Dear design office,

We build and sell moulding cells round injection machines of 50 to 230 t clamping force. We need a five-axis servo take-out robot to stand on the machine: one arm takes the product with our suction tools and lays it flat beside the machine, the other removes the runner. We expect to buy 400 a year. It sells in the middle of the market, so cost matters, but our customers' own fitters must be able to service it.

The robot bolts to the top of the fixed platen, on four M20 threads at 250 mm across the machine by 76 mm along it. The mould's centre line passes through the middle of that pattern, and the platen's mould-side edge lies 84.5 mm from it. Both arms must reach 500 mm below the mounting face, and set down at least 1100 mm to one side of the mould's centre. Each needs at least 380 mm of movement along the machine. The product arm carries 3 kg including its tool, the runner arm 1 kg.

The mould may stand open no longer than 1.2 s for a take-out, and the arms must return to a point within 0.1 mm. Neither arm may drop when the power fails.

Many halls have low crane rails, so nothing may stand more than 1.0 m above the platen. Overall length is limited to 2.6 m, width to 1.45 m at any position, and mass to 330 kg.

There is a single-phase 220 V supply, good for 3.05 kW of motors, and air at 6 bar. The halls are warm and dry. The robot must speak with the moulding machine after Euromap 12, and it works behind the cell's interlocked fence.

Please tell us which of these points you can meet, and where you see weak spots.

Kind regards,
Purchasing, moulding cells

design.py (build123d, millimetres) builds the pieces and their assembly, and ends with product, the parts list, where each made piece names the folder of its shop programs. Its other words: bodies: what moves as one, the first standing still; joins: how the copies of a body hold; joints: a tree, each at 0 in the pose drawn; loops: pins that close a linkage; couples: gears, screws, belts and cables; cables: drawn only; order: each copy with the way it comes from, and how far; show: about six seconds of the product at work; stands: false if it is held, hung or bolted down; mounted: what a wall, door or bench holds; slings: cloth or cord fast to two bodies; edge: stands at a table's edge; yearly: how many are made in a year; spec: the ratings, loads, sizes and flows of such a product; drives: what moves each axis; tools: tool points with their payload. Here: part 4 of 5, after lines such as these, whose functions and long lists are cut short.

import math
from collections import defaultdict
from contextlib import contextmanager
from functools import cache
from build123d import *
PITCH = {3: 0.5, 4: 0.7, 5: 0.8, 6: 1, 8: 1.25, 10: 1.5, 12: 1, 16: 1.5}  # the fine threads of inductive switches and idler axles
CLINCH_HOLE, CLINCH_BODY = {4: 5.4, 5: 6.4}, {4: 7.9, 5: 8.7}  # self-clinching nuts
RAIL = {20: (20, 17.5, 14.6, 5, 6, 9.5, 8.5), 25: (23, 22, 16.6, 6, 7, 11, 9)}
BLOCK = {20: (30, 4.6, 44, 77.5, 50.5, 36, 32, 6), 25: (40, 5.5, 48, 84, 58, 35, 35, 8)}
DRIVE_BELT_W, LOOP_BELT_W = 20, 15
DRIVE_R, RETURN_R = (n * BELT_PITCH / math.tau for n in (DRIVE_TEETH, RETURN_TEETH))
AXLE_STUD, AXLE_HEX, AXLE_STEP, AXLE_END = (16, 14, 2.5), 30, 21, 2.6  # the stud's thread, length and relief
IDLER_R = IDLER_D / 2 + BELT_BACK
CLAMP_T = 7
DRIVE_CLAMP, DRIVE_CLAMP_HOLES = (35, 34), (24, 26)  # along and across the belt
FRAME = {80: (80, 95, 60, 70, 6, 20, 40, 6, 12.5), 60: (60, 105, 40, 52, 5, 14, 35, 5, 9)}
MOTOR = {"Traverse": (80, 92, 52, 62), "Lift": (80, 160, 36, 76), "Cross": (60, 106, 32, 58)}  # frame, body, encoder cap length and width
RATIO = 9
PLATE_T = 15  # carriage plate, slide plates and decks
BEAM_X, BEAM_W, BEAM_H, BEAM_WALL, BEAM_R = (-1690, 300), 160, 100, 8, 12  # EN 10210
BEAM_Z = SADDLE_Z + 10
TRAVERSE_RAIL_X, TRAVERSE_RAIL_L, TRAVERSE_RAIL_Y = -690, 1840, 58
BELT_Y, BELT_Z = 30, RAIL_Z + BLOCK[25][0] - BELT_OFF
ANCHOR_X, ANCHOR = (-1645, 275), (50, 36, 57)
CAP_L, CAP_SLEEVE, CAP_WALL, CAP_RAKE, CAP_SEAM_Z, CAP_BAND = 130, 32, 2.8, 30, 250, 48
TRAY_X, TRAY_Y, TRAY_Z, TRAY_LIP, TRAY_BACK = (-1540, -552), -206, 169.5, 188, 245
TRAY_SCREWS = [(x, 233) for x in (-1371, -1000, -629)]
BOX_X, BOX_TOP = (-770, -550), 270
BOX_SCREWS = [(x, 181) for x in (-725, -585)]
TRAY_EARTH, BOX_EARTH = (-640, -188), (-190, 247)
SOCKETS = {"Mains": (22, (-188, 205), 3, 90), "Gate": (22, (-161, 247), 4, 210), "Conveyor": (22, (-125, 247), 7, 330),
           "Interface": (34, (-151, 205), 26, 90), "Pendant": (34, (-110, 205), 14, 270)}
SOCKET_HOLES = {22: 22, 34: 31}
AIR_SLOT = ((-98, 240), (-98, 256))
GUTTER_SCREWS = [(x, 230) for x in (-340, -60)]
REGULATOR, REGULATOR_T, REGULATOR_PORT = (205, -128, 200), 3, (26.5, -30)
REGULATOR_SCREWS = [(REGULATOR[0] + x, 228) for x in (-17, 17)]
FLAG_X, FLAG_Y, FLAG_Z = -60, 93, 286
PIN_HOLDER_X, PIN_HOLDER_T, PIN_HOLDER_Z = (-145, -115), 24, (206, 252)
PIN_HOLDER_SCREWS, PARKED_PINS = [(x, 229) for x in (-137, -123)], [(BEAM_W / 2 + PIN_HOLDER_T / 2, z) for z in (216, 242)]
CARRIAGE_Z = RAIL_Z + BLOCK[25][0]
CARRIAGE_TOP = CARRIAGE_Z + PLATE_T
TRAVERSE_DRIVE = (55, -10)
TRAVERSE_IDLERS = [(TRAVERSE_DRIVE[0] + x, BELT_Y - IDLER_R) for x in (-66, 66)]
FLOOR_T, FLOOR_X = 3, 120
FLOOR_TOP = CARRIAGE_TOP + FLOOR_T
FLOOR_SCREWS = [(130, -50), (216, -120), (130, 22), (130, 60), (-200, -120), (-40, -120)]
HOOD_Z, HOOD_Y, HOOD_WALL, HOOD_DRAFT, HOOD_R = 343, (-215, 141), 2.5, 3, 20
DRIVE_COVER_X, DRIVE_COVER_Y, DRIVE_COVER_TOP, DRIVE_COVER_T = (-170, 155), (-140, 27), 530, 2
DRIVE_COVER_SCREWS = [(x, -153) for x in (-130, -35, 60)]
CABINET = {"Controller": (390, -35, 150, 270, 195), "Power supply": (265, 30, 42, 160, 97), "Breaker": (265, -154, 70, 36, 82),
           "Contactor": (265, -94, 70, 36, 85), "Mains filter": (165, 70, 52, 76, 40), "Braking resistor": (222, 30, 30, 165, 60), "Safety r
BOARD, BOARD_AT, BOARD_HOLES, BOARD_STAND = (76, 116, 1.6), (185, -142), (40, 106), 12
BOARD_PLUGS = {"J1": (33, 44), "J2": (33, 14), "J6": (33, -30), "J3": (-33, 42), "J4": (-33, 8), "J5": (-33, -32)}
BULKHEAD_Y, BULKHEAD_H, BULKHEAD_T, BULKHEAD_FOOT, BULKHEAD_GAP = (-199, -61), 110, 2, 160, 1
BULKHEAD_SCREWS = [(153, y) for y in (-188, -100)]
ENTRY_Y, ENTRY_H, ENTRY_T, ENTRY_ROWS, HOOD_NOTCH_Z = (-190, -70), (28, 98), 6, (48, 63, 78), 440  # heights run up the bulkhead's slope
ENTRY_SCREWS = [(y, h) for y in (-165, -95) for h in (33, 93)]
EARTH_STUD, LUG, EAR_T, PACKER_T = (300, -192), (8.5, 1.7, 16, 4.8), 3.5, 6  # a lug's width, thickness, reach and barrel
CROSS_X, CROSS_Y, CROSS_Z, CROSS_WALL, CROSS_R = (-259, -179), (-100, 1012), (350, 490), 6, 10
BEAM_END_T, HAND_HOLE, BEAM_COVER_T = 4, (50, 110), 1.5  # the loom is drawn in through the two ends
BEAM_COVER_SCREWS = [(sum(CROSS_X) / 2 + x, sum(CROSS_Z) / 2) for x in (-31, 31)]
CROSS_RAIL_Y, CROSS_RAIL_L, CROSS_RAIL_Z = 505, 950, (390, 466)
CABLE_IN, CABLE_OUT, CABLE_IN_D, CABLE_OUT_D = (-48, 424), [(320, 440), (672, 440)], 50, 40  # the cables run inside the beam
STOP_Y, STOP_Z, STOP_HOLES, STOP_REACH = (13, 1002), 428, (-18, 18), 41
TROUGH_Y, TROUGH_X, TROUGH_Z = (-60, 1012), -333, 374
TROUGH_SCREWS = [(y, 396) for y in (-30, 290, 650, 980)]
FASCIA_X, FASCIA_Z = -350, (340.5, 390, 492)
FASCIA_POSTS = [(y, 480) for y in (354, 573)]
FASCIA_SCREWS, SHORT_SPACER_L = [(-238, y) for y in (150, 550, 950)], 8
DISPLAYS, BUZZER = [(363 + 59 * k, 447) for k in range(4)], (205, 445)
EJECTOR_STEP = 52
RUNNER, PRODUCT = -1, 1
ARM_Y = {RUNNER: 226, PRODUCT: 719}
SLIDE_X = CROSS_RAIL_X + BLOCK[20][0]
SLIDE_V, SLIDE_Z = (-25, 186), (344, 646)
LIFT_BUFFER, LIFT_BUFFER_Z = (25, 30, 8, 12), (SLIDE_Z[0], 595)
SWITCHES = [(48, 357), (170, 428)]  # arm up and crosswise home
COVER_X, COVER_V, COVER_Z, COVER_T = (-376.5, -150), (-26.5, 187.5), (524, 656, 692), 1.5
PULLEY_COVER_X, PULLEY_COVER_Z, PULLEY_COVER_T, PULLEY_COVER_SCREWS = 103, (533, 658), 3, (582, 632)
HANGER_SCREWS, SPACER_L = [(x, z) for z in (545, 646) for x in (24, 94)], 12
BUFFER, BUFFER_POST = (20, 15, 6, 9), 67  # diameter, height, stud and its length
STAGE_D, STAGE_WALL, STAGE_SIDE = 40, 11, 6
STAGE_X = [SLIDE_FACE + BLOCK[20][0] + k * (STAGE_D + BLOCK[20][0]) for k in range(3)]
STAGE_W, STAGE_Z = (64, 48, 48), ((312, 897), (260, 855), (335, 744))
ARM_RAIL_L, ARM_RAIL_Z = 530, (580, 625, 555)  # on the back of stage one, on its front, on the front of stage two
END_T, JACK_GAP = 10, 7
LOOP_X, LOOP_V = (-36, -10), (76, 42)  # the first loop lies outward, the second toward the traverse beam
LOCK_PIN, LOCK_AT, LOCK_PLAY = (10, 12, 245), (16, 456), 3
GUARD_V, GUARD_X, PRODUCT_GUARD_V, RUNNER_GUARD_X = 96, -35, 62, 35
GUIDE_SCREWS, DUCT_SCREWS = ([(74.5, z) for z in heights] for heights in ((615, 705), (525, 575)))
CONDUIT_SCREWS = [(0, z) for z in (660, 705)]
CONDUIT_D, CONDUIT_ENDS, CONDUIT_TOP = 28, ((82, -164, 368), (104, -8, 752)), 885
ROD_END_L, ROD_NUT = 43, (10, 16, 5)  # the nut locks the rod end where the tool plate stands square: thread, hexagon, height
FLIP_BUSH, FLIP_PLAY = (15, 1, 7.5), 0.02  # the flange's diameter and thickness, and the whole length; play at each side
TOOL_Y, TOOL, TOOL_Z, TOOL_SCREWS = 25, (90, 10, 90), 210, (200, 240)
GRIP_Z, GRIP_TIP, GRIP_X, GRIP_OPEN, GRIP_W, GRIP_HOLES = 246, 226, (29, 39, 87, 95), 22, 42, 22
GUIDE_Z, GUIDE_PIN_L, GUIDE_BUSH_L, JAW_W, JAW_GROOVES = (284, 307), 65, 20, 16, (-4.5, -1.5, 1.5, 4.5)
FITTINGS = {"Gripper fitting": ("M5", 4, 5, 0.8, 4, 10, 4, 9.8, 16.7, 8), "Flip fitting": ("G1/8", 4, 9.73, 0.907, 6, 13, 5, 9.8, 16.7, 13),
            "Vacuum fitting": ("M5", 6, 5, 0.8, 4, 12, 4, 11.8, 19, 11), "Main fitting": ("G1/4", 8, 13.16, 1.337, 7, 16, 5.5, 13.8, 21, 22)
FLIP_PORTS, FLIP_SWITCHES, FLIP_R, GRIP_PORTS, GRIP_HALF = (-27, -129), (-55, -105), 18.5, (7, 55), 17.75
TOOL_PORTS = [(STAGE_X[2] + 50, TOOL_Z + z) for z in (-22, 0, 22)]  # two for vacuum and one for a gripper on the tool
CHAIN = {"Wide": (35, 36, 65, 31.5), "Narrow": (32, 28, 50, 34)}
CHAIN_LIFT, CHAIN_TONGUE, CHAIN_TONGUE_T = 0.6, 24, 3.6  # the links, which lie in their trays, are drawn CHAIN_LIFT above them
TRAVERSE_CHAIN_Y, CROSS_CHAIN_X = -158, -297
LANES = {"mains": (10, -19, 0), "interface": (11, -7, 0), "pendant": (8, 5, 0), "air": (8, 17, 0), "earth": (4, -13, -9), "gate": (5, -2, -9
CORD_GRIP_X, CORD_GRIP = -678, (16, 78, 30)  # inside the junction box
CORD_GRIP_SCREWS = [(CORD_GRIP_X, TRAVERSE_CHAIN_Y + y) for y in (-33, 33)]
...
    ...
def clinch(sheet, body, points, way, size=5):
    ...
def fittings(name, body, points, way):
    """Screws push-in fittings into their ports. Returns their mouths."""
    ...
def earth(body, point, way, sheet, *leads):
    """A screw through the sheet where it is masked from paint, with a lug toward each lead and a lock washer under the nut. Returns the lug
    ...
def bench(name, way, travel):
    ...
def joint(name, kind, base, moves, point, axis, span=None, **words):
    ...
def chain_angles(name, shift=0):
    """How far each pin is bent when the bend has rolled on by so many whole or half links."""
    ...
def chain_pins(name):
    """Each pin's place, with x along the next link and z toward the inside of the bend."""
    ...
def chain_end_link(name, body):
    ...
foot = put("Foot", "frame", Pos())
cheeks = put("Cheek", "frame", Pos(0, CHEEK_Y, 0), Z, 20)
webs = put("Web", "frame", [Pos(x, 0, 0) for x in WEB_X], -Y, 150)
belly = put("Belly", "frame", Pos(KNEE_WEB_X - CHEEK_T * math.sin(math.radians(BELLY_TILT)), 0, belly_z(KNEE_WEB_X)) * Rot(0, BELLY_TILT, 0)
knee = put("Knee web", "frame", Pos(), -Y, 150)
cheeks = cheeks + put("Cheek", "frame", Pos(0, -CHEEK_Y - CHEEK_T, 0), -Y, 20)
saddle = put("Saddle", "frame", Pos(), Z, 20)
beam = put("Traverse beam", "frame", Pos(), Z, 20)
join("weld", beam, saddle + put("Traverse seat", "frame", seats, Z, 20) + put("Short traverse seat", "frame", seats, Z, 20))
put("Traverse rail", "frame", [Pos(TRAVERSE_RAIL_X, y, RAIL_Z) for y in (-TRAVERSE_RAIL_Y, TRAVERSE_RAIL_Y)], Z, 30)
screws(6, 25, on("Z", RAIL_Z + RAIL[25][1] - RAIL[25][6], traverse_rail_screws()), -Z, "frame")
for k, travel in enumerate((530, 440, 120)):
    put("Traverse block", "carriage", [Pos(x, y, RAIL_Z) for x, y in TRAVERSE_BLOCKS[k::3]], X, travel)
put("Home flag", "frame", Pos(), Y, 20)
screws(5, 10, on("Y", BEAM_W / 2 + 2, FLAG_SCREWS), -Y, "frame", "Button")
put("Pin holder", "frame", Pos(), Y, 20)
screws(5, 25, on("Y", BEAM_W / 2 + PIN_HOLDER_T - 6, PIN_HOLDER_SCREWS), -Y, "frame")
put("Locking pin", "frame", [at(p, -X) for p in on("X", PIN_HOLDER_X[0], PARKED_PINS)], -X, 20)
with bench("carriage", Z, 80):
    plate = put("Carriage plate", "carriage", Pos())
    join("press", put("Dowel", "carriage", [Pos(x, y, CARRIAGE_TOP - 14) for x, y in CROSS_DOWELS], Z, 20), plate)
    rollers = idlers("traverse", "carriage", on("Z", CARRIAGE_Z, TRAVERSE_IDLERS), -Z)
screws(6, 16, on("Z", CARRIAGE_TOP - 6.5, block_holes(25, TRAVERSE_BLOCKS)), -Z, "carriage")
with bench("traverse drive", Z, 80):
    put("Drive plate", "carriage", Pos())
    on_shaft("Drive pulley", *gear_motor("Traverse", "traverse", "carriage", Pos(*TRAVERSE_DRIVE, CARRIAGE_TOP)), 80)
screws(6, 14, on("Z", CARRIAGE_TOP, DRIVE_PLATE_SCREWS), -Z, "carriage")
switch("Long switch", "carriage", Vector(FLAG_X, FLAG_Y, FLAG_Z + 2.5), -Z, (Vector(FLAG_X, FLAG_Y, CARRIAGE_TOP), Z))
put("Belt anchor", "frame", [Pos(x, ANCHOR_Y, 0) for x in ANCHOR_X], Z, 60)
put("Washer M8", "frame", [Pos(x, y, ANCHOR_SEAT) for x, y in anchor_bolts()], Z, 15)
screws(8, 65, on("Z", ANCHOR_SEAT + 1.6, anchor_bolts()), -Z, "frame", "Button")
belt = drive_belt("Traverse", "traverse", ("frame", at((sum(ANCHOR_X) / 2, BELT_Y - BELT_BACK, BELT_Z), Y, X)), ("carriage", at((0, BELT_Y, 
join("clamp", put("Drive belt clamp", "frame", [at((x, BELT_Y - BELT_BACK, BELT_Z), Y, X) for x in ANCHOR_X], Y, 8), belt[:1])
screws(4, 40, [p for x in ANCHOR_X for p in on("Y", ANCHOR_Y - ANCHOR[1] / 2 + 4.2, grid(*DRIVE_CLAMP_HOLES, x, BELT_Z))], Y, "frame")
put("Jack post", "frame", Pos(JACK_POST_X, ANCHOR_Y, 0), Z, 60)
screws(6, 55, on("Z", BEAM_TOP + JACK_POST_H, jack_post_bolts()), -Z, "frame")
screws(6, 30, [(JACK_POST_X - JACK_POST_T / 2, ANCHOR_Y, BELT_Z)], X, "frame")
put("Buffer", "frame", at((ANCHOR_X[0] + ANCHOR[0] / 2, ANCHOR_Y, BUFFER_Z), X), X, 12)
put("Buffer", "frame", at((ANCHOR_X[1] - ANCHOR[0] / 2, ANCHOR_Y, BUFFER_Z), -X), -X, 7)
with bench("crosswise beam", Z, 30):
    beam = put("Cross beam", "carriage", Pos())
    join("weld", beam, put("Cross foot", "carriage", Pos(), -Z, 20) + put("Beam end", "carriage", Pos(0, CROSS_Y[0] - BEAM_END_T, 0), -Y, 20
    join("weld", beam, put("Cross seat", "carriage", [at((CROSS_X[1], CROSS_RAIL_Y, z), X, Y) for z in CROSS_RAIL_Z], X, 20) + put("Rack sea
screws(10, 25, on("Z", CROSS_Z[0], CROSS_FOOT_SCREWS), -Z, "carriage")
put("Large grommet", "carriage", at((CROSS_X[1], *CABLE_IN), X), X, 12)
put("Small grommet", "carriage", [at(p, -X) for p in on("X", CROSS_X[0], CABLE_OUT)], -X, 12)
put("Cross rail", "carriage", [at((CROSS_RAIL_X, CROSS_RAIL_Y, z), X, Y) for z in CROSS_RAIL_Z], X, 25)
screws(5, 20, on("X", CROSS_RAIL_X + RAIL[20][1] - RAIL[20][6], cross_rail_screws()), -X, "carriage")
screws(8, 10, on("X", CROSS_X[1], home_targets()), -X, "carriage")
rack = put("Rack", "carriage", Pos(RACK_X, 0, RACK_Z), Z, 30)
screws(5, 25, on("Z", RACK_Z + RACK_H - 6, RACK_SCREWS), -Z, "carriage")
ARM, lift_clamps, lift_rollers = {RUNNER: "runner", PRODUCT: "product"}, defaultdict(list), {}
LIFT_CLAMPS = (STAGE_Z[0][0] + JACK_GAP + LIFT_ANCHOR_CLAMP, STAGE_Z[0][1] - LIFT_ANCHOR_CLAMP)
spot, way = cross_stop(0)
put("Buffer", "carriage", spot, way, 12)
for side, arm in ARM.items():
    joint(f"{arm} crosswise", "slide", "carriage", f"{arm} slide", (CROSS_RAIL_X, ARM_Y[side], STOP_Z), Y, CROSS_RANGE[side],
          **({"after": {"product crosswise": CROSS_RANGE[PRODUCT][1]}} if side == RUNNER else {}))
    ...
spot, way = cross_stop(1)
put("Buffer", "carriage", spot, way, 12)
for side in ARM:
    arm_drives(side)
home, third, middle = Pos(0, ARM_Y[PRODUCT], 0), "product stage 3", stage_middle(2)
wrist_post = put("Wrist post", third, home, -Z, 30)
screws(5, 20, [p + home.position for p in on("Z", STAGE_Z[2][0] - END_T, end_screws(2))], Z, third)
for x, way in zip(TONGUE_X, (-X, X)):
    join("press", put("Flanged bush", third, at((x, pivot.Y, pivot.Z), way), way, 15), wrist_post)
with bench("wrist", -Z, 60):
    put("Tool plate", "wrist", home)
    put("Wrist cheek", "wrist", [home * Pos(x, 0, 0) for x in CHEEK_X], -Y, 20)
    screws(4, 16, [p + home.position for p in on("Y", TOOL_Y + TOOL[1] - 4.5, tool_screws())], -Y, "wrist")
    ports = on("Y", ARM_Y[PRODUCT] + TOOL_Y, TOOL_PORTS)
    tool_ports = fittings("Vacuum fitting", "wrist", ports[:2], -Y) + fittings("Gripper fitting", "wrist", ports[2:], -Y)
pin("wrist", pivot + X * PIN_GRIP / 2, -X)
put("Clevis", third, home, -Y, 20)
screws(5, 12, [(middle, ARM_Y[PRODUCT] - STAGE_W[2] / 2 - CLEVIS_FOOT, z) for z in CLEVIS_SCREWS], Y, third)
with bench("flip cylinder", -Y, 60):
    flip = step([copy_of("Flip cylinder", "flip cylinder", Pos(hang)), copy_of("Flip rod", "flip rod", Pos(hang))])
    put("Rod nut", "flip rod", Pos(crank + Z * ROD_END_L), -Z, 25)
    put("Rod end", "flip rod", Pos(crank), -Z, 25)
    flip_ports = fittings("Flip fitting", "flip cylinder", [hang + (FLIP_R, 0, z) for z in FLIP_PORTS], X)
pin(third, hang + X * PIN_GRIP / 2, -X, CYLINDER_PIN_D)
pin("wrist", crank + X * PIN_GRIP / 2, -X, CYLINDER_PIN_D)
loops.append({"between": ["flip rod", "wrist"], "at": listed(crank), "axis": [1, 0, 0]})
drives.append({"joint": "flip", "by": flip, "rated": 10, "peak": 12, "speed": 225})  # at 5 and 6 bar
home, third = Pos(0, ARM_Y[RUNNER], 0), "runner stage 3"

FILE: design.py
spot = at((GRIP_X[3], ARM_Y[RUNNER], GRIP_Z), X, Y)
with bench("gripper", -Z, 30):
    grip_frame = put("Gripper frame", third, home)
    guides = [(ARM_Y[RUNNER], z) for z in GUIDE_Z]
    with bench("jaw", -Z, 110):
        jaw = put("Gripper jaw", "runner jaw", home)
        join("press", put("Bush", "runner jaw", [at(p, -X) for p in on("X", GRIP_X[2] - 2, guides)], X, 25), jaw)
    join("press", put("Guide pin", third, [at(p, X) for p in on("X", GRIP_X[0] + 0.5, guides)], X, 70), grip_frame)
    grip = step([copy_of("Grip cylinder", third, spot), copy_of("Grip rod", "runner jaw", spot)], X, 30)
    screws(4, 70, [(spot * Pos(x, y, 62)).position for x, y in grid(GRIP_HOLES, GRIP_HOLES)], -X, third)
    grip_ports = fittings("Gripper fitting", third, [(spot * Pos(GRIP_HALF, 0, z)).position for z in GRIP_PORTS], Y)
screws(5, 16, [p + home.position for p in on("Z", STAGE_Z[2][0] - 6.5, end_screws(2))], Z, third)
joint("runner jaw", "slide", third, "runner jaw", spot.position, X, (-GRIP_OPEN, 0))
drives.append({"joint": "runner jaw", "by": grip, "rated": 188, "peak": 188, "speed": 200})

# Cabinet
with bench("cabinet floor", Z, 300):
    floor = put("Cabinet floor", "carriage", Pos())
    join("press", put("Board standoff", "carriage", [Pos(x, y, CARRIAGE_TOP) for x, y in grid(*BOARD_HOLES, *BOARD_AT)], -Z, 15), floor)
    clinch(floor, "carriage", on("Z", CARRIAGE_TOP, DRIVE_COVER_SCREWS + BULKHEAD_SCREWS + unit_feet()), -Z, 4)
    clinch(floor, "carriage", on("Z", CARRIAGE_TOP, [(p.X, p.Y) for p in chain_screws("traverse chain", True)]), -Z)
    for wall, along in COVER_SCREWS.items():
        points, way = wall_points(wall, along, HOOD_WALL + 0.05 + FLOOR_T)
        clinch(floor, "carriage", points, -way, 4)
    cabinet_earth = earth("carriage", (*EARTH_STUD, CARRIAGE_TOP), Z, FLOOR_T, X, -X)
screws(6, 16, on("Z", FLOOR_TOP, FLOOR_SCREWS), -Z, "carriage")
with bench("bulkhead", Z, 120):
    put("Bulkhead", "carriage", Pos())
    put("Cable entry", "carriage", BULKHEAD.offset(BULKHEAD_T).location, SLANT, 15)
    screws(4, 8, on_bulkhead(ENTRY_SCREWS), SLANT, "carriage", "Button")
screws(4, 8, on("Z", FLOOR_TOP + BULKHEAD_T, BULKHEAD_SCREWS), -Z, "carriage", "Button")
put("Relay board", "carriage", Pos(*BOARD_AT, CARRIAGE_TOP + BOARD_STAND), Z, 20)
screws(3, 8, on("Z", CARRIAGE_TOP + BOARD_STAND + BOARD[2], grid(*BOARD_HOLES, *BOARD_AT)), -Z, "carriage", "Button")
for name, unit in CABINET.items():
    put(name, "carriage", Pos(*unit[:2], FLOOR_TOP), Z, 220)
    screws(4, 10, on("Z", FLOOR_TOP + EAR_T, unit_screws(*unit)), -Z, "carriage")

# Trays, air and the fixed connections
with bench("chain trough", -X, 100):
    trough = put("Chain trough", "carriage", Pos())
    clinch(trough, "carriage", [p - Z * 2 for name in ("runner chain", "product chain") for p in chain_screws(name, False)], -Z)
    clinch(trough, "carriage", on("Z", TROUGH_Z, air_unit_feet()), -Z, 4)
screws(5, 10, on("X", CROSS_X[0] - 2, TROUGH_SCREWS), X, "carriage", "Button")
for name, unit in zip(("Valve island", "Vacuum ejector", "Vacuum ejector"), air_unit_places()):
    put(name, "carriage", Pos(*unit[:2], TROUGH_TOP), Z, 60)
    screws(4, 8, on("Z", TROUGH_TOP + EAR_T, unit_screws(*unit)), -Z, "carriage")
with bench("chain tray", -Y, 30):
    tray = put("Chain tray", "frame", Pos())
    clinch(tray, "frame", [p - Z * 2 for p in chain_screws("traverse chain", False)] + on("Z", TRAY_Z, CORD_GRIP_SCREWS), -Z)
    clinch(tray, "frame", on("Y", TRAY_Y + 2, BOX_SCREWS), Y, 4)
screws(5, 10, on("Y", -BEAM_W / 2 - 2, TRAY_SCREWS), Y, "frame", "Button")
for piece, points, t in (("Gutter", GUTTER_SCREWS, 2), ("Regulator bracket", REGULATOR_SCREWS, REGULATOR_T)):
    put(piece, "frame", Pos(), -Y, 30)
    screws(5, 10, on("Y", -BEAM_W / 2 - t, points), Y, "frame", "Button")
put("Cord grip", "frame", Pos(), Z, 40)
screws(5, 35, on("Z", TRAY_Z + 2 + CORD_GRIP[2], CORD_GRIP_SCREWS), -Z, "frame")
tray_earth, = earth("frame", (*TRAY_EARTH, TRAY_Z), Z, 2, X)
step([copy_of(f"Regulator {part}", "frame", Pos(REGULATOR)) for part in ("body", "knob", "bowl", "drain", "gauge")], -Z, 70)
put("Regulator nut", "frame", Pos(REGULATOR) * Pos(0, 0, REGULATOR_T), Z, 60)
air_out, = fittings("Main fitting", "frame", [Vector(REGULATOR) - X * REGULATOR_PORT[0] + Z * REGULATOR_PORT[1]], -X)  # the shop's hose goes into the G1/4 opposite


def gland(k, body):
    seat = Vector(CONDUIT_ENDS[k]) + Y * ARM_Y[RUNNER] - Z * 6
    copy = put("Conduit gland", body, Pos(seat), Z, 20)
    put("Gland nut", body, at(seat - Z * 2, -Z, Y), -Z, 15)
    return copy

# Guards, pulley covers, hangers and conduit
for side, arm in ARM.items():
    home, out, slide, y = Pos(0, ARM_Y[side], 0), Y * side, f"{arm} slide", ARM_Y[side]
    for k, piece, x, v, t in ((0, "First guard", GUARD_X, side * GUARD_V, 1.5),
                              (1, "Runner guard", RUNNER_GUARD_X, -GUARD_V, 1.5) if side == RUNNER else (1, "Product guard", LOOP_X[1], -PRODUCT_GUARD_V, 2)):
        (z0, z1), way = STAGE_Z[k], Y * math.copysign(1, v)
        put(piece, f"{arm} stage {k + 1}", home if piece == "Product guard" else home * Pos(0, 0, (z0 + z1) / 2) * Rot(90 - 90 * side, 0, 0), Z, 660)
        screws(4, 8, [Vector(x, y + v, z) + way * t for z in (z0 - END_T / 2, z1 + END_T / 2)], -way, f"{arm} stage {k + 1}", "Button")
    with bench(f"{arm} pulley cover", out, 2 if side == RUNNER else 60):
        put(f"{arm.title()} pulley cover", slide, home)
        heads = [Vector(x, y + side * (SLIDE_V[1] + PULLEY_COVER_T), z) for x, z in HANGER_SCREWS]
        if side == RUNNER:
            clinch(put("Conduit hanger", slide, home, Y, 20), slide, [p + Y * (PULLEY_COVER_T + 2) for p in heads[:2]], Y)
            screws(5, 8, heads[:2], Y, slide, "Button")
            glands = gland(0, slide)
        else:
            put("Spacer", slide, [at(p - Y * PULLEY_COVER_T, -Y) for p in heads], -Y, 20)
            hanger = put("Chain hanger", slide, home, -Y, 40)
            clinch(hanger, slide, [p - Y * (PULLEY_COVER_T + SPACER_L + 2) for p in heads], -Y)
            clinch(hanger, slide, [p + Y * 2 for p in chain_screws("arm chain", False)], Y)
            screws(5, 20, heads, -Y, slide, "Button")
    screws(5, 12, [(SLIDE_X + PLATE_T / 2, y + side * (SLIDE_V[1] + PULLEY_COVER_T), z) for z in PULLEY_COVER_SCREWS], -out, slide, "Button")
face = ARM_Y[PRODUCT] - STAGE_W[2] / 2
for piece, points, t in (("Chain guide", GUIDE_SCREWS, 1.5), ("Wiring duct", DUCT_SCREWS, 2)):
    put(piece, "product stage 3", Pos(0, ARM_Y[PRODUCT], 0), -Y, 60)
    screws(4, 8, on("Y", face - t, points), Y, "product stage 3", "Button")
put("Conduit bracket", "runner stage 3", Pos(0, ARM_Y[RUNNER], 0), X, 20)
screws(5, 12, on("X", STAGE_X[2] + STAGE_D + 2, [(ARM_Y[RUNNER] + y, z) for y, z in CONDUIT_SCREWS]), -X, "runner stage 3", "Button")
glands = glands + gland(1, "runner stage 3")
conduit = put("Conduit", "runner slide", Pos(0, ARM_Y[RUNNER], 0), in_place="threaded")
join("press", conduit, glands)  # pushed in until the glands' claws, which are not drawn, catch a corrugation


# Drag chains
CHAIN_ENDS = {"traverse chain": ("frame", "carriage"), "runner chain": ("carriage", "runner slide"),
              "product chain": ("carriage", "product slide"), "arm chain": ("product slide", "product stage 3")}

put("Chain packer", "carriage", Pos(chain_screws("traverse chain", True)[0].X, TRAVERSE_CHAIN_Y, FLOOR_TOP), Z, 20)
for name, (fixed, moving) in CHAIN_ENDS.items():
    (size, first, way, curl), pins, angles = CHAINS[name][:4], chain_pins(name), chain_angles(name)
    put(f"{size} chain start", fixed, at(first, curl, way), curl, 8)
    screws(5, 8, [p + curl * CHAIN_TONGUE_T for p in chain_screws(name, False)], -curl, fixed, "Button")
    if not moving.endswith("slide"):  # the decks got theirs on the bench, before the lift motors covered the screws
        chain_end_link(name, moving)
    links, base = [], fixed
    for k, spot in enumerate(pins[:-1]):
        body = f"{name} {k}"
        links.append(copy_of(f"{size} link", body, spot))
        joint(body, "hinge", base, body, spot.position, way.cross(curl), (-0.9 - angles[k], CHAIN[size][3] - angles[k]), limp=True)
        base = body
    loops.append({"between": [base, moving], "at": listed(pins[-1].position), "axis": listed(way.cross(curl))})
    step(links[::2], in_place="opened")  # the chain comes assembled, and its side plates spring over the end brackets' pins
    step(links[1::2], in_place="opened")

# Covers. Belts, pulleys, rack and pinions are partly open, as the robot works behind the moulding cell's interlocked fence, which is left out
for side, arm in ARM.items():
    put(f"{arm.title()} slide cover", f"{arm} slide", Pos(0, ARM_Y[side], 0), Z, 280)
    for point, way in slide_cover_screws(side):
        screws(4, 8, [point + Y * ARM_Y[side] + way * COVER_T], -way, f"{arm} slide", "Button")
for y, way in zip(CROSS_Y, (-1, 1)):
    face = y + way * (BEAM_END_T + BEAM_COVER_T)
    put("Beam cover", "carriage", Pos(0, face - BEAM_COVER_T * (way > 0), 0), Y * way, 15)
    screws(4, 6, on("Y", face, BEAM_COVER_SCREWS), Y * -way, "carriage", "Button")
put("Fascia post", "carriage", [at(p, -X) for p in on("X", CROSS_X[0], FASCIA_POSTS)], -X, 12)
put("Short spacer", "carriage", [at(p, -Z) for p in on("Z", CROSS_Z[0], FASCIA_SCREWS)], -Z, 12)
with bench("fascia", -X, 150):
    put("Fascia", "carriage", Pos())
    for point in on("X", FASCIA_X, DISPLAYS):
        step([copy_of(piece, "carriage", at(point, -X, y=Z)) for piece in ("Pressure switch", "Pressure switch face")], -X, 15)
    screws(3, 6, on("X", FASCIA_X + 1.5, [(y + k, z - k) for y, z in DISPLAYS for k in (-10, 10)]), -X, "carriage", "Button")
    put("Buzzer", "carriage", at((FASCIA_X, *BUZZER), -X), -X, 45)
    put("Buzzer nut", "carriage", at((FASCIA_X + 1.5, *BUZZER), X), X, 45)
screws(5, 10, on("X", FASCIA_X, FASCIA_POSTS), X, "carriage", "Button")
screws(5, 16, on("Z", FASCIA_Z[0], FASCIA_SCREWS), Z, "carriage", "Button")
with bench("junction box", Z, 75):
    put("Junction box", "frame", Pos())
    box_earth, = earth("frame", (BOX_X[1], *BOX_EARTH), -X, 1.5, -Z)
    for name, (_, place, _, _) in SOCKETS.items():
        put(f"{name} socket", "frame", at((BOX_X[1] - 1.5, *place), X, Y), -X, 20)
        screws(3, 6, on("X", BOX_X[1], socket_screws(name)), -X, "frame", "Button")
screws(4, 6, on("Y", TRAY_Y - 1.5, BOX_SCREWS), Y, "frame", "Button")
put("Hood", "carriage", Pos(), Z, 290)
put("Drive cover", "carriage", Pos(), Z, 250)
screws(4, 8, on("Z", FLOOR_TOP + DRIVE_COVER_T, DRIVE_COVER_SCREWS), -Z, "carriage", "Button")
put("Side cover", "carriage", Pos(), Z, 200)
for wall, along in COVER_SCREWS.items():
    points, way = wall_points(wall, along)
    screws(4, 8, points, -way, "carriage", "Button")
for x, way in zip(BEAM_X, (-X, X)):
    put("End cap", "frame", at((x, 0, 0), Z, way), way, 40)
screws(5, 10, on("Z", BEAM_Z - CAP_WALL - 0.42, cap_screws()), Z, "frame", "Button")


# ---------------------------------------------------------------- the product

STEEL, SHEET, ALU, WHITE = "mild steel S235", "steel DC01", "aluminium 6061-T6", "white paint"
MADE = {
    (STEEL, WHITE): ["Foot", "Cheek", "Web", "Belly", "Saddle", "Traverse beam", "Cross beam", "Cross foot", "Beam end", "Knee web",
                     "Traverse seat", "Short traverse seat", "Cross seat", "Rack seat"],
    (STEEL, "blackened steel"): ["Carriage plate", "Drive plate", "Chain packer"],
    (SHEET, WHITE): ["Chain tray", "Junction box", "Gutter", "Regulator bracket", "Home flag", "Cabinet floor", "Drive cover", "Chain trough", "Fascia",
                     "Runner slide cover", "Product slide cover", "Runner pulley cover", "Product pulley cover", "Conduit hanger", "Chain hanger",
                     "First guard", "Runner guard", "Product guard", "Chain guide", "Conduit bracket", "Bulkhead", "Beam cover"],
    ("ABS", "white plastic"): ["End cap", "Side cover"],
    ("ABS V0", "white plastic"): ["Hood"],
    (ALU, "aluminium"): ["Belt anchor", "Jack post", "Stop block", "Runner slide plate", "Product slide plate", "Runner deck", "Product deck", "Fork", "Lift anchor",
                         "Slide bracket", "First bracket", "Second bracket", "Third bracket", "Wrist post", "Wrist cheek", "Clevis", "Gripper frame", "Gripper jaw", "Idler", "Rail catch", "Pin holder"],
    ("aluminium 6063-T6", "#ececee paint"): ["First stage", "Second stage", "Third stage"],
    (ALU, "black paint"): ["Left first end plate", "Right first end plate", "Left runner end plate", "Right runner end plate", "Product end plate", "Tool plate"],
    ("free-cutting steel 11SMnPb30", "zinc steel"): ["Fascia post", "Buffer post", "Idler spacer", "Pulley washer", "Pinion washer"],
    ("steel C45", "blackened steel"): ["Pinion", "Pin", "Cylinder pin", "Idler axle", "Locking pin"],
    ("stainless steel 304", "steel"): ["Deck shim"],
    ("FR4", "green plastic"): ["Relay board"],
}


def thread(male, d, pitch, start, end):
    return {"male": male, "d": d, "pitch": pitch, "from": listed(start), "to": listed(end)}


def tappings(size, points, way, depth):
    return [thread(False, size, PITCH[size], p, Vector(p) + way * depth) for p in points]


def port(fitting, point, way, depth):
    return thread(False, *FITTINGS[fitting][2:4], point, Vector(point) + way * depth)


def bought(name, material, finish, grams, threads=None, **words):
    return {"bought": name, "material": material, "finish": finish, "grams": grams, **({"threads": threads} if threads else {}), **words}


def guide(name, size, length):
    unit = f"profile rail and carriage {size}, standard, {length} long, {17.8 if size == 20 else 26.5} kN"
    return {f"{name} rail": bought(unit, "bearing steel", "ground steel", round(length * (2.21 if size == 20 else 3.21))),
            f"{name} block": bought(unit, "bearing steel", "blackened steel", 300 if size == 20 else 510,
                                    tappings(RAIL[size][3], on("Z", BLOCK[size][0], block_holes(size, [(0, 0)])), -Z, BLOCK[size][7]))}


def gear_motor_parts(kind, watts, grams):
    frame = MOTOR[kind][0]
    bolt, reach = FRAME[frame][4], FRAME[frame][6]
    unit = f"AC servo motor 220 V {watts} W 3000 rpm with absolute encoder{', 24 V brake' * (kind == 'Lift')} and planetary reducer {RATIO}:1, frame {frame}"
    threads = {"reducer case": tappings(bolt, on("Z", 0, drive_bolts(frame)), Z, 14), "reducer output": tappings(bolt, [(0, 0, -reach)], Z, 16)}
    return {f"{kind} {part}": bought(unit, "aluminium" if "case" in part else "steel", "black paint" if "case" in part else "copper" if part == "stator" else "steel", mass, threads.get(part))
            for part, mass in zip(("reducer case", "reducer output", "motor case", "stator", "rotor", "encoder", "brake"), grams)}


def belt_parts(name, span, bight):
    unit = f"timing belt round-tooth 5 mm, {DRIVE_BELT_W} wide, open, {span + 35 + bight} long"
    return {f"{name} belt {part}": bought(unit, "rubber", CREAM, round(0.08 * length), flexible=True) for part, length in (("run", span), ("bight", bight))}


def chain_parts(size, inside, grams):
    unit = f"cable drag chain {inside}, pitch {CHAIN[size][0]}, with end brackets and tie-down combs"
    return {f"{size} {part}": bought(unit, "PA6-GF30", "#3c3c42 plastic", grams) for part in ("link", "chain start", "chain end")}


CREAM = "#e9e2cf rubber"
REGULATOR_UNIT = "air filter-regulator G1/4 with gauge, 0.5 to 8.5 bar"
IDLER_UNIT = "timing pulley HTD 5M, 20 teeth, 15 mm belt, idler on two ball bearings, bore 8"
FLIP_UNIT = "round pneumatic cylinder, bore 32, stroke 50, rear pivot, cushioned, with two position switches 24 V"
GRIP_UNIT = "pneumatic cylinder ISO 21287, bore 20, stroke 25, male rod M8, with a position switch 24 V in its slot"
DISPLAY_UNIT = "digital pressure and vacuum switch 24 V, 30 x 30, 4 mm push-in port"
BOUGHT = {
    **{name: {"bought": f"{'ISO4762' if head == 'Cap' else 'ISO7380'} M{size}x{length}"} for name, (head, size, length) in screw_kinds.items()},
    "Nut M5": {"bought": "ISO4032 M5"}, "Washer M8": {"bought": "ISO7089 M8"}, "E-clip": {"bought": "DIN6799 6"}, "Large E-clip": {"bought": "DIN6799 8"}, "Dowel": {"bought": "ISO2338 8x24"},
    "Bearing inner ring": {"bought": "BEARING 6003"}, "Bearing outer ring": {"bought": "BEARING 6003"},
    **{f"Clinch nut M{size}": {"bought": f"CLINCH M{size}"} for size in CLINCH_HOLE}, "Board standoff": {"bought": f"STANDOFF M3x{BOARD_STAND}"},
    **{name: bought(f"aluminium round spacer M5 x {length}, plain, outside 10", "aluminium", "aluminium", round(0.15 * length, 1)) for name, length in (("Spacer", SPACER_L), ("Short spacer", SHORT_SPACER_L))},
    "Earth lug": bought("bare ring terminal 4 mm2, M5", "copper, tinned", "tin", 1.5),
    "Lock washer": bought("spring lock washer M5, DIN 127 B, 5.1 x 9.2 x 1.2", "spring steel", "zinc steel", 0.4),
    "Bush": bought(f"wrapped composite bush 8 x 10 x {GUIDE_BUSH_L}", "steel", "copper", 4),
    "Flanged bush": bought(f"wrapped composite bush with flange, 8 x 10 x {FLIP_BUSH[2]}", "steel", "copper", 2),
    "Guide pin": bought(f"hardened and ground dowel pin, 8 f7 x {GUIDE_PIN_L}", "bearing steel", "ground steel", 26),
    "Circlip": bought("shaft circlip DIN 471 17 x 1", "spring steel", "blackened steel", 0.8, flexible=True),
    **{name: bought(f"rubber grommet for a {d} mm hole, {d} x {d - 3}, {CROSS_WALL} mm panel", "rubber", "black rubber", d // 10, flexible=True)
       for name, d in (("Large grommet", CABLE_IN_D), ("Small grommet", CABLE_OUT_D))},
    **{name: bought(f"push-in pneumatic fitting {size}, {tube} mm tube, straight, 10 bar", "brass", "nickel", grams, [thread(True, d, pitch, (0, 0, 0), (0, 0, -length))])
       for name, (size, tube, d, pitch, length, *_, grams) in FITTINGS.items()},
    **guide("Traverse", 25, TRAVERSE_RAIL_L), **guide("Cross", 20, CROSS_RAIL_L), **guide("Arm", 20, ARM_RAIL_L),
    **gear_motor_parts("Traverse", 750, (1700, 750, 750, 1350, 650, 60)), **gear_motor_parts("Lift", 750, (1700, 750, 1050, 1500, 750, 60, 700)),
    **gear_motor_parts("Cross", 400, (800, 350, 420, 650, 320, 60)),
    **belt_parts("Traverse", ANCHOR_X[1] - ANCHOR_X[0], 85), **belt_parts("Lift", LIFT_CLAMPS[1] - LIFT_CLAMPS[0], 345),
    **{f"{name} belt loop": bought(f"timing belt round-tooth 5 mm, {LOOP_BELT_W} wide, endless, {2 * loop_span(k) + 100} long, {(2 * loop_span(k) + 100) // 5} teeth",
                                   "rubber", CREAM, 68, flexible=True) for k, name in enumerate(("First", "Second"))},
    "Drive belt clamp": bought("timing belt clamp plate HTD 5M, 20 mm belt, tapped M4", "aluminium", "aluminium", 21, tappings(4, on("Z", 0, grid(*DRIVE_CLAMP_HOLES)), Z, BELT_T + CLAMP_T)),
    "Loop belt clamp": bought("timing belt clamp plate HTD 5M, 15 mm belt", "aluminium", "aluminium", 17),
    "Drive pulley": bought("timing pulley HTD 5M, 40 teeth, 20 mm belt, bore 20", "steel", "blackened steel", 570),
    "Return pulley": bought(IDLER_UNIT, "aluminium", "aluminium", 38), "Return pulley sleeve": bought(IDLER_UNIT, "steel", "steel", 10),
    "Rack": bought("gear rack module 2, 20 x 20 x 1000, steel C45, drilled", "steel", "blackened steel", 2750),
    **{name: bought(f"{stuff} buffer mount {d} x {height} M{size}, one stud", "rubber", "#e8b010 rubber", grams, [thread(True, size, PITCH[size], (0, 0, 0), (0, 0, -stud))])
       for name, stuff, (d, height, size, stud), grams in (("Buffer", "rubber", BUFFER, 12), ("Lift buffer", "polyurethane", LIFT_BUFFER, 30))},
    **{name: bought(f"inductive proximity switch M12 x {length}, 24 V, 4 mm on all metals", "brass", "nickel", length // 2, [thread(True, 12, 1, (0, 0, 1), (0, 0, length - 4))])
       for name, length in (("Short switch", 35), ("Long switch", 65))},
    **{name: bought(f"thin panel nut M{d}x{pitch}, hexagon {af}, {t} thick, {material}", material, finish, grams, [thread(False, d, pitch, (0, 0, 0), (0, 0, t))])
       for name, (d, pitch, af, t, material, finish, grams) in PANEL_NUTS.items()},
    **chain_parts("Wide", "30 x 53", 38), **chain_parts("Narrow", "22 x 38", 22),
    "Conduit": bought("corrugated conduit, 28 outside, 710 long", "TPE", "black plastic", 90, flexible=True),
    "Conduit gland": bought("conduit gland M25 for 28 mm conduit", "PA6", "black plastic", 18, [thread(True, 25, 1.5, (0, 0, 0), (0, 0, -12))]),
    "Cord grip": bought(f"split cable clamp, strain relief for {len(LANES)} cables", "PA6", "black plastic", 32),
    "Cable entry": bought(f"split cable entry frame IP54, with inserts for {len(ENTRIES)} cables that have their plugs on", "PA6", "black plastic", 55, tappings(4, on("Z", 0, ENTRY_SCREWS), Z, ENTRY_T)),
    "Wiring duct": bought("slotted wiring duct 58 x 22", "PVC", "black plastic", 25),
    "Flip cylinder": bought(FLIP_UNIT, "aluminium", "aluminium", 260, [port("Flip fitting", (FLIP_R, 0, z), -X, 7) for z in FLIP_PORTS]),
    "Flip rod": bought(FLIP_UNIT, "stainless steel", "chrome", 140, [thread(True, 10, 1.25, (0, 0, -213), (0, 0, -235))]),
    "Rod end": bought("piston rod eye ISO 8139 M10x1.25, bore 10", "zinc steel", "zinc steel", 75, [thread(False, 10, 1.25, (0, 0, ROD_END_L), (0, 0, 23))]),
    "Rod nut": bought("thin hexagon nut ISO 8675 M10x1.25, hexagon 16, 5 thick", "zinc steel", "zinc steel", 6, [thread(False, 10, 1.25, (0, 0, 0), (0, 0, ROD_NUT[2]))]),
    "Grip cylinder": bought(GRIP_UNIT, "aluminium", "aluminium", 155, [port("Gripper fitting", (GRIP_HALF, 0, z), -X, 5) for z in GRIP_PORTS]),
    "Grip rod": bought(GRIP_UNIT, "stainless steel", "chrome", 50, [thread(True, 8, 1.25, (0, 0, -8), (0, 0, -24))]),
    "Regulator body": bought(REGULATOR_UNIT, "aluminium", "#e4e4e0 paint", 300, [thread(True, 42, 1.5, (0, 0, 0), (0, 0, 14))]
                             + tappings(10, [(0, 0, 14)], -Z, 14) + tappings(10, [(0, -26.5, -30)], Y, 10)
                             + [port("Main fitting", way * REGULATOR_PORT[0] + Z * REGULATOR_PORT[1], -way, 12) for way in (X, -X)]),
    "Regulator knob": bought(REGULATOR_UNIT, "POM", "black plastic", 40, [thread(True, 10, 1.5, (0, 0, 14), (0, 0, 2))]),
    "Regulator bowl": bought(REGULATOR_UNIT, "aluminium", "aluminium", 90, tappings(8, [(0, 0, -140)], Z, 10)),
    "Regulator drain": bought(REGULATOR_UNIT, "POM", "black plastic", 6, [thread(True, 8, 1.25, (0, 0, -140), (0, 0, -132))]),
    "Regulator gauge": bought(REGULATOR_UNIT, "ABS", "#e08a2c plastic", 30, [thread(True, 10, 1.5, (0, -26.5, -30), (0, -18.5, -30))]),
    "Valve island": bought("valve island, five pneumatic solenoid valves 5/2, 24 V DC, with push-in ports, exhaust throttles and signal terminals", "aluminium", "aluminium", 850),
    "Vacuum ejector": bought("vacuum ejector with filter and push-in ports, 6 mm tube, -88 kPa", "PBT", "grey plastic", 70),
    "Pressure switch": bought(DISPLAY_UNIT, "PBT", "white plastic", 35, tappings(3, [(k, k, 0) for k in (-10, 10)], Z, 6)), "Pressure switch face": bought(DISPLAY_UNIT, "PC", "black plastic", 2),
    "Buzzer": bought("signal lamp with buzzer 22 mm, 24 V, amber", "PC", "#f59a10 plastic", 20, [thread(True, 22, 1, (0, 0, 0), (0, 0, -38))]),
    **{f"{name} socket": bought(f"circular connector {d} mm, {contacts} {'pins, earth leading, 250 V 25 A' if name == 'Mains' else 'female contacts, 60 V 5 A'}, key at {key} degrees, square flange",
                                "zinc", "black paint", d * 2, tappings(3, on("Z", 0, grid(SOCKET_HOLES[d], SOCKET_HOLES[d])), -Z, 4)) for name, (d, _, contacts, key) in SOCKETS.items()},
    "Controller": bought("five-axis servo drive and robot controller 220 V 3.05 kW, with fan, safe torque off and dynamic brakes", "steel", "dark grey paint", 6500),
    "Safety relay": bought("two-channel safety relay 24 V, force-guided, 3 contacts at once and 2 after 0.3 s, 45 x 76 x 111", "PA6", "#e8c020 plastic", 450),
    "Power supply": bought("enclosed power supply 24 V 150 W, 6.5 A, with input fuse, 160 x 97 x 42", "aluminium", "aluminium", 600),
    "Breaker": bought("circuit breaker 2 poles, 230 V C20", "PA6", "light grey plastic", 230),
    "Contactor": bought("contactor 2 poles, 230 V 25 A, coil 24 V", "PA6", "light grey plastic", 250),
    "Mains filter": bought("mains filter 250 V 20 A", "steel", "nickel", 300),
    "Braking resistor": bought("braking resistor 40 ohm 200 W, 165 x 60 x 30, with thermal cut-out", "aluminium", "aluminium", 450),
}

PIECES = {name: {"folder": name.lower().replace(" ", "_"), "material": material, "finish": finish} for (material, finish), names in MADE.items() for name in names}
PIECES["Carriage plate"]["threads"] = tappings(12, [(FLAG_X, FLAG_Y, CARRIAGE_Z)], Z, PLATE_T) + tappings(AXLE_STUD[0], on("Z", CARRIAGE_Z, TRAVERSE_IDLERS), Z, PLATE_T)
for side, arm in ARM.items():
    PIECES[f"{arm.title()} slide plate"]["threads"] = [t for size, points in ((12, SWITCHES), (AXLE_STUD[0], lift_idlers()), (LOCK_PIN[0], [LOCK_AT])) for t in tappings(size, on("X", SLIDE_X, flipped(side, points)), X, PLATE_T)]
PIECES["Idler axle"]["threads"] = [thread(True, AXLE_STUD[0], PITCH[AXLE_STUD[0]], (0, 0, -AXLE_STUD[2]), (0, 0, -AXLE_STUD[1]))]
PIECES["Locking pin"]["threads"] = [thread(True, LOCK_PIN[0], PITCH[LOCK_PIN[0]], (0, 0, 0), (0, 0, -LOCK_PIN[1]))]
PIECES["Pin holder"]["threads"] = tappings(LOCK_PIN[0], on("X", PIN_HOLDER_X[0], PARKED_PINS), X, PIN_HOLDER_X[1] - PIN_HOLDER_X[0])
PIECES["Product slide plate"]["threads"] += tappings(6, [(SLIDE_X + PLATE_T / 2, SLIDE_V[0], STOP_Z)], Y, 11)
PIECES["Tool plate"]["threads"] = tappings(5, on("Y", TOOL_Y, TOOL_PORTS), Y, TOOL[1])
PIECES["Cross beam"]["threads"] = tappings(5, on("X", CROSS_X[0], FASCIA_POSTS), X, CROSS_WALL)
for name, size in (("Fascia post", 5), ("Buffer post", 6)):
    PIECES[name]["threads"] = [thread(True, size, PITCH[size], (0, 0, -2), (0, 0, -9))]

# Supply rails
#   220 V, 16 A: mains socket in the junction box, traverse chain, breaker C20, filter, contactor, controller, and from the breaker to the power supply; all in 2.5 mm2.
#   Earth, 4 mm2: from the mains socket to studs in the junction box, the chain tray and the cabinet floor, and from there to the power supply and the controller, and through its cables to the motors.
#   310 V DC link, inside the controller: five drives (750 W: 4.2 A rated, 12.6 A peak; 400 W: 2.8 and 8.4 A) and the braking resistor.
#   24 V, 6.5 A: from the power supply behind the breaker, for the controller's logic and fan, safety relay, relay board, brakes (2 x 0.4 A), valves, switches and buzzer.
#   5 V, 1 A: from the controller, for the five encoders.
#   Air, 6 bar: regulator, gutter, traverse chain, crosswise beam, valve island. Its five valves work the flip, the runner jaw, a gripper on the tool and the two ejectors.
# Each motor has a power cable (4 x 0.75 mm2; the lift motors' with a brake pair) and an encoder cable to its own drive in the controller.
# Home, arm-up, cylinder and pressure switches and the conveyor socket go to the controller's inputs, valves and buzzer to its outputs.
# Moulding machine, after Euromap 12, through the 26 contacts of the interface socket
#   In: mould open, mould closed, guard shut, ejector back, ejector forward, automatic; by the relay board's J5, six optocouplers and J6 to the controller.
#   Out, by J4: enable opening, ejector forward and ejector back; and enable closing, through two force-guided relays in series, both read back by J6.
#   The controller works one of the two. The other is fed by the arm-up switches in series, or by the drop side's position output.
#   The controller also withholds closing if a lift's holding torque drops, as it does when a loop belt parts.
# Stop: two channels run through the pendant's button, the machine's stop and the gate socket to the safety relay. It stops the machine at once, by two contacts,
#   and has the controller ramp all axes down (0.1 s from full speed, or 0.22 s for a descending arm that needs the gentler ramp); 0.3 s later it drops contactor, safe torque off and the brakes' feed at J1.
#   Without power the drives short their motors, and the brakes, whose coils are cleared through Zener diodes, close in about 20 ms.
CABLES, BLACK, GREY, BLUE, EARTH = [], "black rubber", "grey plastic", "#3a78c8 plastic", "#8fb020 plastic"


def cable(d, finish, *way):
    """A cable through points; a body's name stands before the points that it carries."""
    path = []
    for item in way:
        if isinstance(item, str):
            body = item
            continue
        point = Vector(item)
        if path and path[-1][0] == body and (span := point - path[-1][1]).length > 120:  # long spans lie straight
            path += [(body, point - span.normalized() * back) for back in (span.length - 30, 30)]
        path.append((body, point))
    points = [p for _, p in path]
    ways = [b - a for a, b in zip(points[:1] + points, points[1:] + points[-1:])]
    CABLES.append({"d": d, "finish": finish, "through": [[body, [round(n, 1) for n in p], listed(way.normalized())] for (body, p), way in zip(path, ways)]})


def through(name, lane, layer=0):
    """The way through a drag chain, so far beside and above its middle."""
    (fixed, moving), pins, pitch = CHAIN_ENDS[name], chain_pins(name), CHAIN[CHAINS[name][0]][0]
    way = [fixed] + [(pins[0] * Pos(x, lane, layer)).position for x in (-pitch - 30, -pitch / 2)]
    for k, spot in enumerate(pins[:-1]):
        way += [f"{name} {k}", (spot * Pos(pitch / 2, lane, layer)).position]
    return way + [moving] + [(pins[-1] * Pos(x, lane, layer)).position for x in (pitch / 2, pitch + 10)]


def to_carriage(name):
    """Through the cord grip in the junction box and the traverse chain."""
    return [lane_point(name, CORD_GRIP_X + x) for x in (28, 12)] + through("traverse chain", -LANES[name][1], LANES[name][2])


def terminal(name, y=0):
    x, middle, length, _, height = CABINET[name]
    return Vector(x - length / 2 + 6, middle + y, FLOOR_TOP + 0.75 * height)


def link(d, finish, a, b, over):
    side = (b - a).normalized() * max(0, 3 * d - (b - a).length / 2)  # a thick lead loops out
    arch = [Vector(a.X, a.Y, over - 3 * d) - side, Vector((a.X + b.X) / 2, (a.Y + b.Y) / 2, over), Vector(b.X, b.Y, over - 3 * d) + side]
    cable(d, finish, "carriage", a, *[p + X * max(0, 16 - BULKHEAD.to_local_coords(p).Z) for p in arch], b)  # clear of the hood's slanted side


def board(plug):
    return Vector(*BOARD_AT, CARRIAGE_TOP + BOARD_STAND + BOARD[2] + 10) + BOARD_PLUGS[plug]


def entry(name):
    """The way into the cabinet."""
    return [p for depth in (-20, -2, 10, 24) for p in on_bulkhead([ENTRIES[name][1:]], depth)]


def to_beam(k, y):
    """From the controller's terminals through the cable entry into the crosswise beam, and along it to y."""
    a, b = k % 4 * 9 - 13.5, k // 4 * 9 - 13.5
    start = terminal("Controller", -20 + 9 * k)
    return ["carriage", start, start + Vector(-14, 0, 22), (225, -100 + a, 470 + b), *entry(k)[::-1], (-40, -75 + a, 428 + b), (-150, CABLE_IN[0] + a, CABLE_IN[1] + b),
            (-190, CABLE_IN[0] + a, CABLE_IN[1] + b), (-219 + a, 20, 428 + b), (-219 + a, y, 435 + b)]


def cord(axis, carrier, start, spot, along, pulley):
    idler = Vector(along[1], IDLER_R)
    toward = Vector(pulley) - idler
    normal = toward.normalized().rotate(Axis.Z, -math.degrees(math.acos((IDLER_R + DRIVE_R) / toward.length)))
    points = [(spot * Pos(p)).position for p in ((along[0], 0), (along[1], 0), idler + (normal - Y).normalized() * IDLER_R, idler + normal * IDLER_R, Vector(pulley) - normal * DRIVE_R)]
    cable(0.8, CREAM, start, points[0], carrier, *points[1:4], f"{axis} output", points[4])


def out_of_beam(k, hole, toward):
    a, b = k % 3 * 8 - 8, k // 3 * 8 - 4
    return [(CROSS_X[0] + 3, hole[0] + a, hole[1] + b), (CROSS_X[0] - 26, hole[0] + a + toward * 6, hole[1] + b - 14)]


# The interface cable comes down on its plug from a loop
interface_loop = [Vector(187, -155 + 2.5 * k, 412) + (Z * -35).rotate(Axis.Y, -45 * k) for k in range(7)]
for name, over, end in (("mains", [(185, -174, 415), (222, -166, 445)], terminal("Breaker", -8)), ("interface", interface_loop, board("J4")),
                        ("pendant", [(200, -150, 440), (290, -155, 520)], terminal("Controller", -120))):
    (y, z), y0 = SOCKETS[name.title()][1], TRAVERSE_CHAIN_Y + LANES[name][1]
    cable(LANES[name][0], BLACK, "frame", (BOX_X[1] - 23.5, y, z), (BOX_X[1] - 40, y, z), *to_carriage(name), (-245, y0, 364), (-150, y0 - 10, 362), (20, y0 - 10, 380), *entry(name), *over, end)
for name, over, end in (("gate", [(185, -130, 440), (175, -70, 470)], terminal("Safety relay", -30)), ("conveyor", [(200, -130, 460), (280, 35, 530), (313, 85, 512)], terminal("Controller", 130))):
    (d, lane, _), (y, z) = LANES[name], SOCKETS[name.title()][1]
    y0 = TRAVERSE_CHAIN_Y + lane
    cable(d, GREY, "frame", (BOX_X[1] - 23.5, y, z), (BOX_X[1] - 45, y, z - 4), (BOX_X[1] - 72, y0, 195), *to_carriage(name), (-245, y0, 375), (-150, y0 - 12, 376), (20, y0 - 12, 400), *entry(name), *over, end)
valves, ejector = (Vector(*unit[:2], TROUGH_TOP + unit[4]) for unit in air_unit_places()[:2])

cable(LANES["air"][0], BLUE, "frame", air_out + X * 14, air_out - X * 16, (90, -116, 178), (20, -97, 196), (-380, -97, 196), (-480, -98, 236), (BOX_X[1], *AIR_SLOT[0]), (-600, -112, 228), *to_carriage("air"),
      (-245, -141, 364), (-205, -152, 366), (-130, -155, 380), (-72, -138, 390), (-100, -80, 404), (-150, CABLE_IN[0], 406), (-190, CABLE_IN[0], 406), (-229, 20, 406), (-219, 270, 420),
      (CROSS_X[0] + 12, CABLE_OUT[0][0], 427), (CROSS_X[0] - 8, CABLE_OUT[0][0], 427), (-290, 360, 450), valves + (0, -55, 18), valves + (0, -50, 0))
link(9, BLACK, terminal("Breaker", 2), terminal("Mains filter", -20), 525)
link(9, BLACK, terminal("Mains filter", 20), terminal("Contactor", -8), 505)
link(9, BLACK, terminal("Contactor", 8), terminal("Controller", -105), 540)
link(9, BLACK, terminal("Breaker", 12), terminal("Power supply", -60), 480)
link(7, BLACK, terminal("Braking resistor"), terminal("Controller", -62), 545)
link(4, GREY, terminal("Power supply", -40), terminal("Controller", -90), 520)
link(4, GREY, terminal("Power supply", -20), board("J1"), 455)
link(4, GREY, terminal("Power supply", 0), terminal("Safety relay", 30), 475)
link(6, GREY, terminal("Controller", -75), board("J2"), 530)
link(6, GREY, terminal("Controller", -112), board("J6"), 535)
link(4, GREY, terminal("Controller", -82), board("J3"), 540)
link(6, GREY, board("J4"), board("J5"), 382)  # the interface cable fans out to the board's inputs and to the safety relay
link(6, GREY, board("J4"), terminal("Safety relay", -20), 480)
link(6, GREY, terminal("Safety relay", 20), terminal("Controller", -98), 525)  # the pendant's stop channels, the order to ramp down and safe torque off
link(4, GREY, terminal("Safety relay", 5), terminal("Contactor", 15), 480)
link(4, GREY, terminal("Safety relay", -8), board("J1"), 475)
mains, (onward, incoming), d = Vector(BOX_X[1] - 23.5, *SOCKETS["Mains"][1]), cabinet_earth, LANES["earth"][0]
cable(d, EARTH, "carriage", onward, onward + (14, 0, 4), onward + (14, 0, 40), terminal("Controller", -130) + (0, -22, 14), terminal("Controller", -130))
link(d, EARTH, terminal("Controller", -130), terminal("Power supply", -72), 510)
cable(d, EARTH, "frame", tray_earth, tray_earth + (14, 0, 2), mains - (21, 0, 9), mains - Z * 7)
cable(d, EARTH, "frame", box_earth, box_earth + (-6, 0, -7), mains + (-4, 0, 22), mains + (-16, 0, 31), mains + (-27, 0, 29), mains + (-31, 0, 19), mains + (-27, 0, 10), mains + (-16, 0, 7), mains + Z * 7)
cable(d, EARTH, "frame", mains + Y * 7, mains + (-24, 9, -4), *to_carriage("earth"), (-245, TRAVERSE_CHAIN_Y - 13, 375), (-150, -182, 376), (20, -184, 390), *entry("earth"), (200, -196, 385),
      incoming - (20, 0, -4), incoming)
for k, z, y in ((15, -20, -50), (16, 15, -40)):
    plug = Vector(TRAVERSE_DRIVE[0] + (48 if z < 0 else 39), TRAVERSE_DRIVE[1], CARRIAGE_TOP + motor_sizes("Traverse")[2] + z)
    cable(ENTRIES[k][0], BLACK, "carriage", plug, (104, plug.Y - 18, plug.Z - 22), (104, -62, 465 + z), (82, -80, 425 + z / 2), *entry(k), (225, -84, 480), terminal("Controller", y) + (-16, 0, 24), terminal("Controller", y))
cable(4, GREY, *to_beam(12, 0)[:8], (0, -70, 400), (-50, 20, 385), (FLAG_X, FLAG_Y, 375), (FLAG_X, FLAG_Y, FLAG_Z + 67.5))
cable(6, GREY, *to_beam(13, 270), *out_of_beam(7, CABLE_OUT[0], 1), valves + (18, -50, 20), valves + (18, -45, 0))
cable(5, GREY, *to_beam(14, 270), *out_of_beam(6, CABLE_OUT[0], 1), valves + (-8, -62, 20), valves + (-8, -55, 0))
for k in (-3, 3):
    for y, z in DISPLAYS:
        cable(2, GREY, "carriage", valves + (-22, (y - valves.Y) / 2 + k, 0), (FASCIA_X + 27, (y + valves.Y) / 2 + k, z - 8), (FASCIA_X + 20, y + k, z), (FASCIA_X + 9, y + k, z))
    cable(2, GREY, "carriage", valves + (k - 18, -45, 0), valves + (k - 18, -60, 22), (-300, 260, 450 + k), (FASCIA_X + 52, BUZZER[0], BUZZER[1] + k), (FASCIA_X + 38, BUZZER[0], BUZZER[1] + k))
for (y, z), source in zip(DISPLAYS, (valves + (-4, -38, 0), valves + (-4, -10, 0), ejector - X * 4, ejector + (-4, EJECTOR_STEP, 0))):  # supply, tool gripper and both vacuums
    cable(4, BLUE, "carriage", source, source + Z * 16, (FASCIA_X + 44, (y + source.Y) / 2, z + 14), (FASCIA_X + 26, y, z), (FASCIA_X + 9, y, z))
for k in range(2):
    cable(6, BLUE, "carriage", valves + (12 * k, 55, 0), valves + (12 * k, 62, 20), ejector + (8, EJECTOR_STEP * k - 8, 22), ejector + (8, EJECTOR_STEP * k, 0))
cord("traverse", "carriage", "carriage", *places["Traverse belt bight"], (TRAVERSE_IDLERS[0][0] - 20, TRAVERSE_IDLERS[0][0]), (TRAVERSE_DRIVE[0], BELT_Y - TRAVERSE_DRIVE[1]))
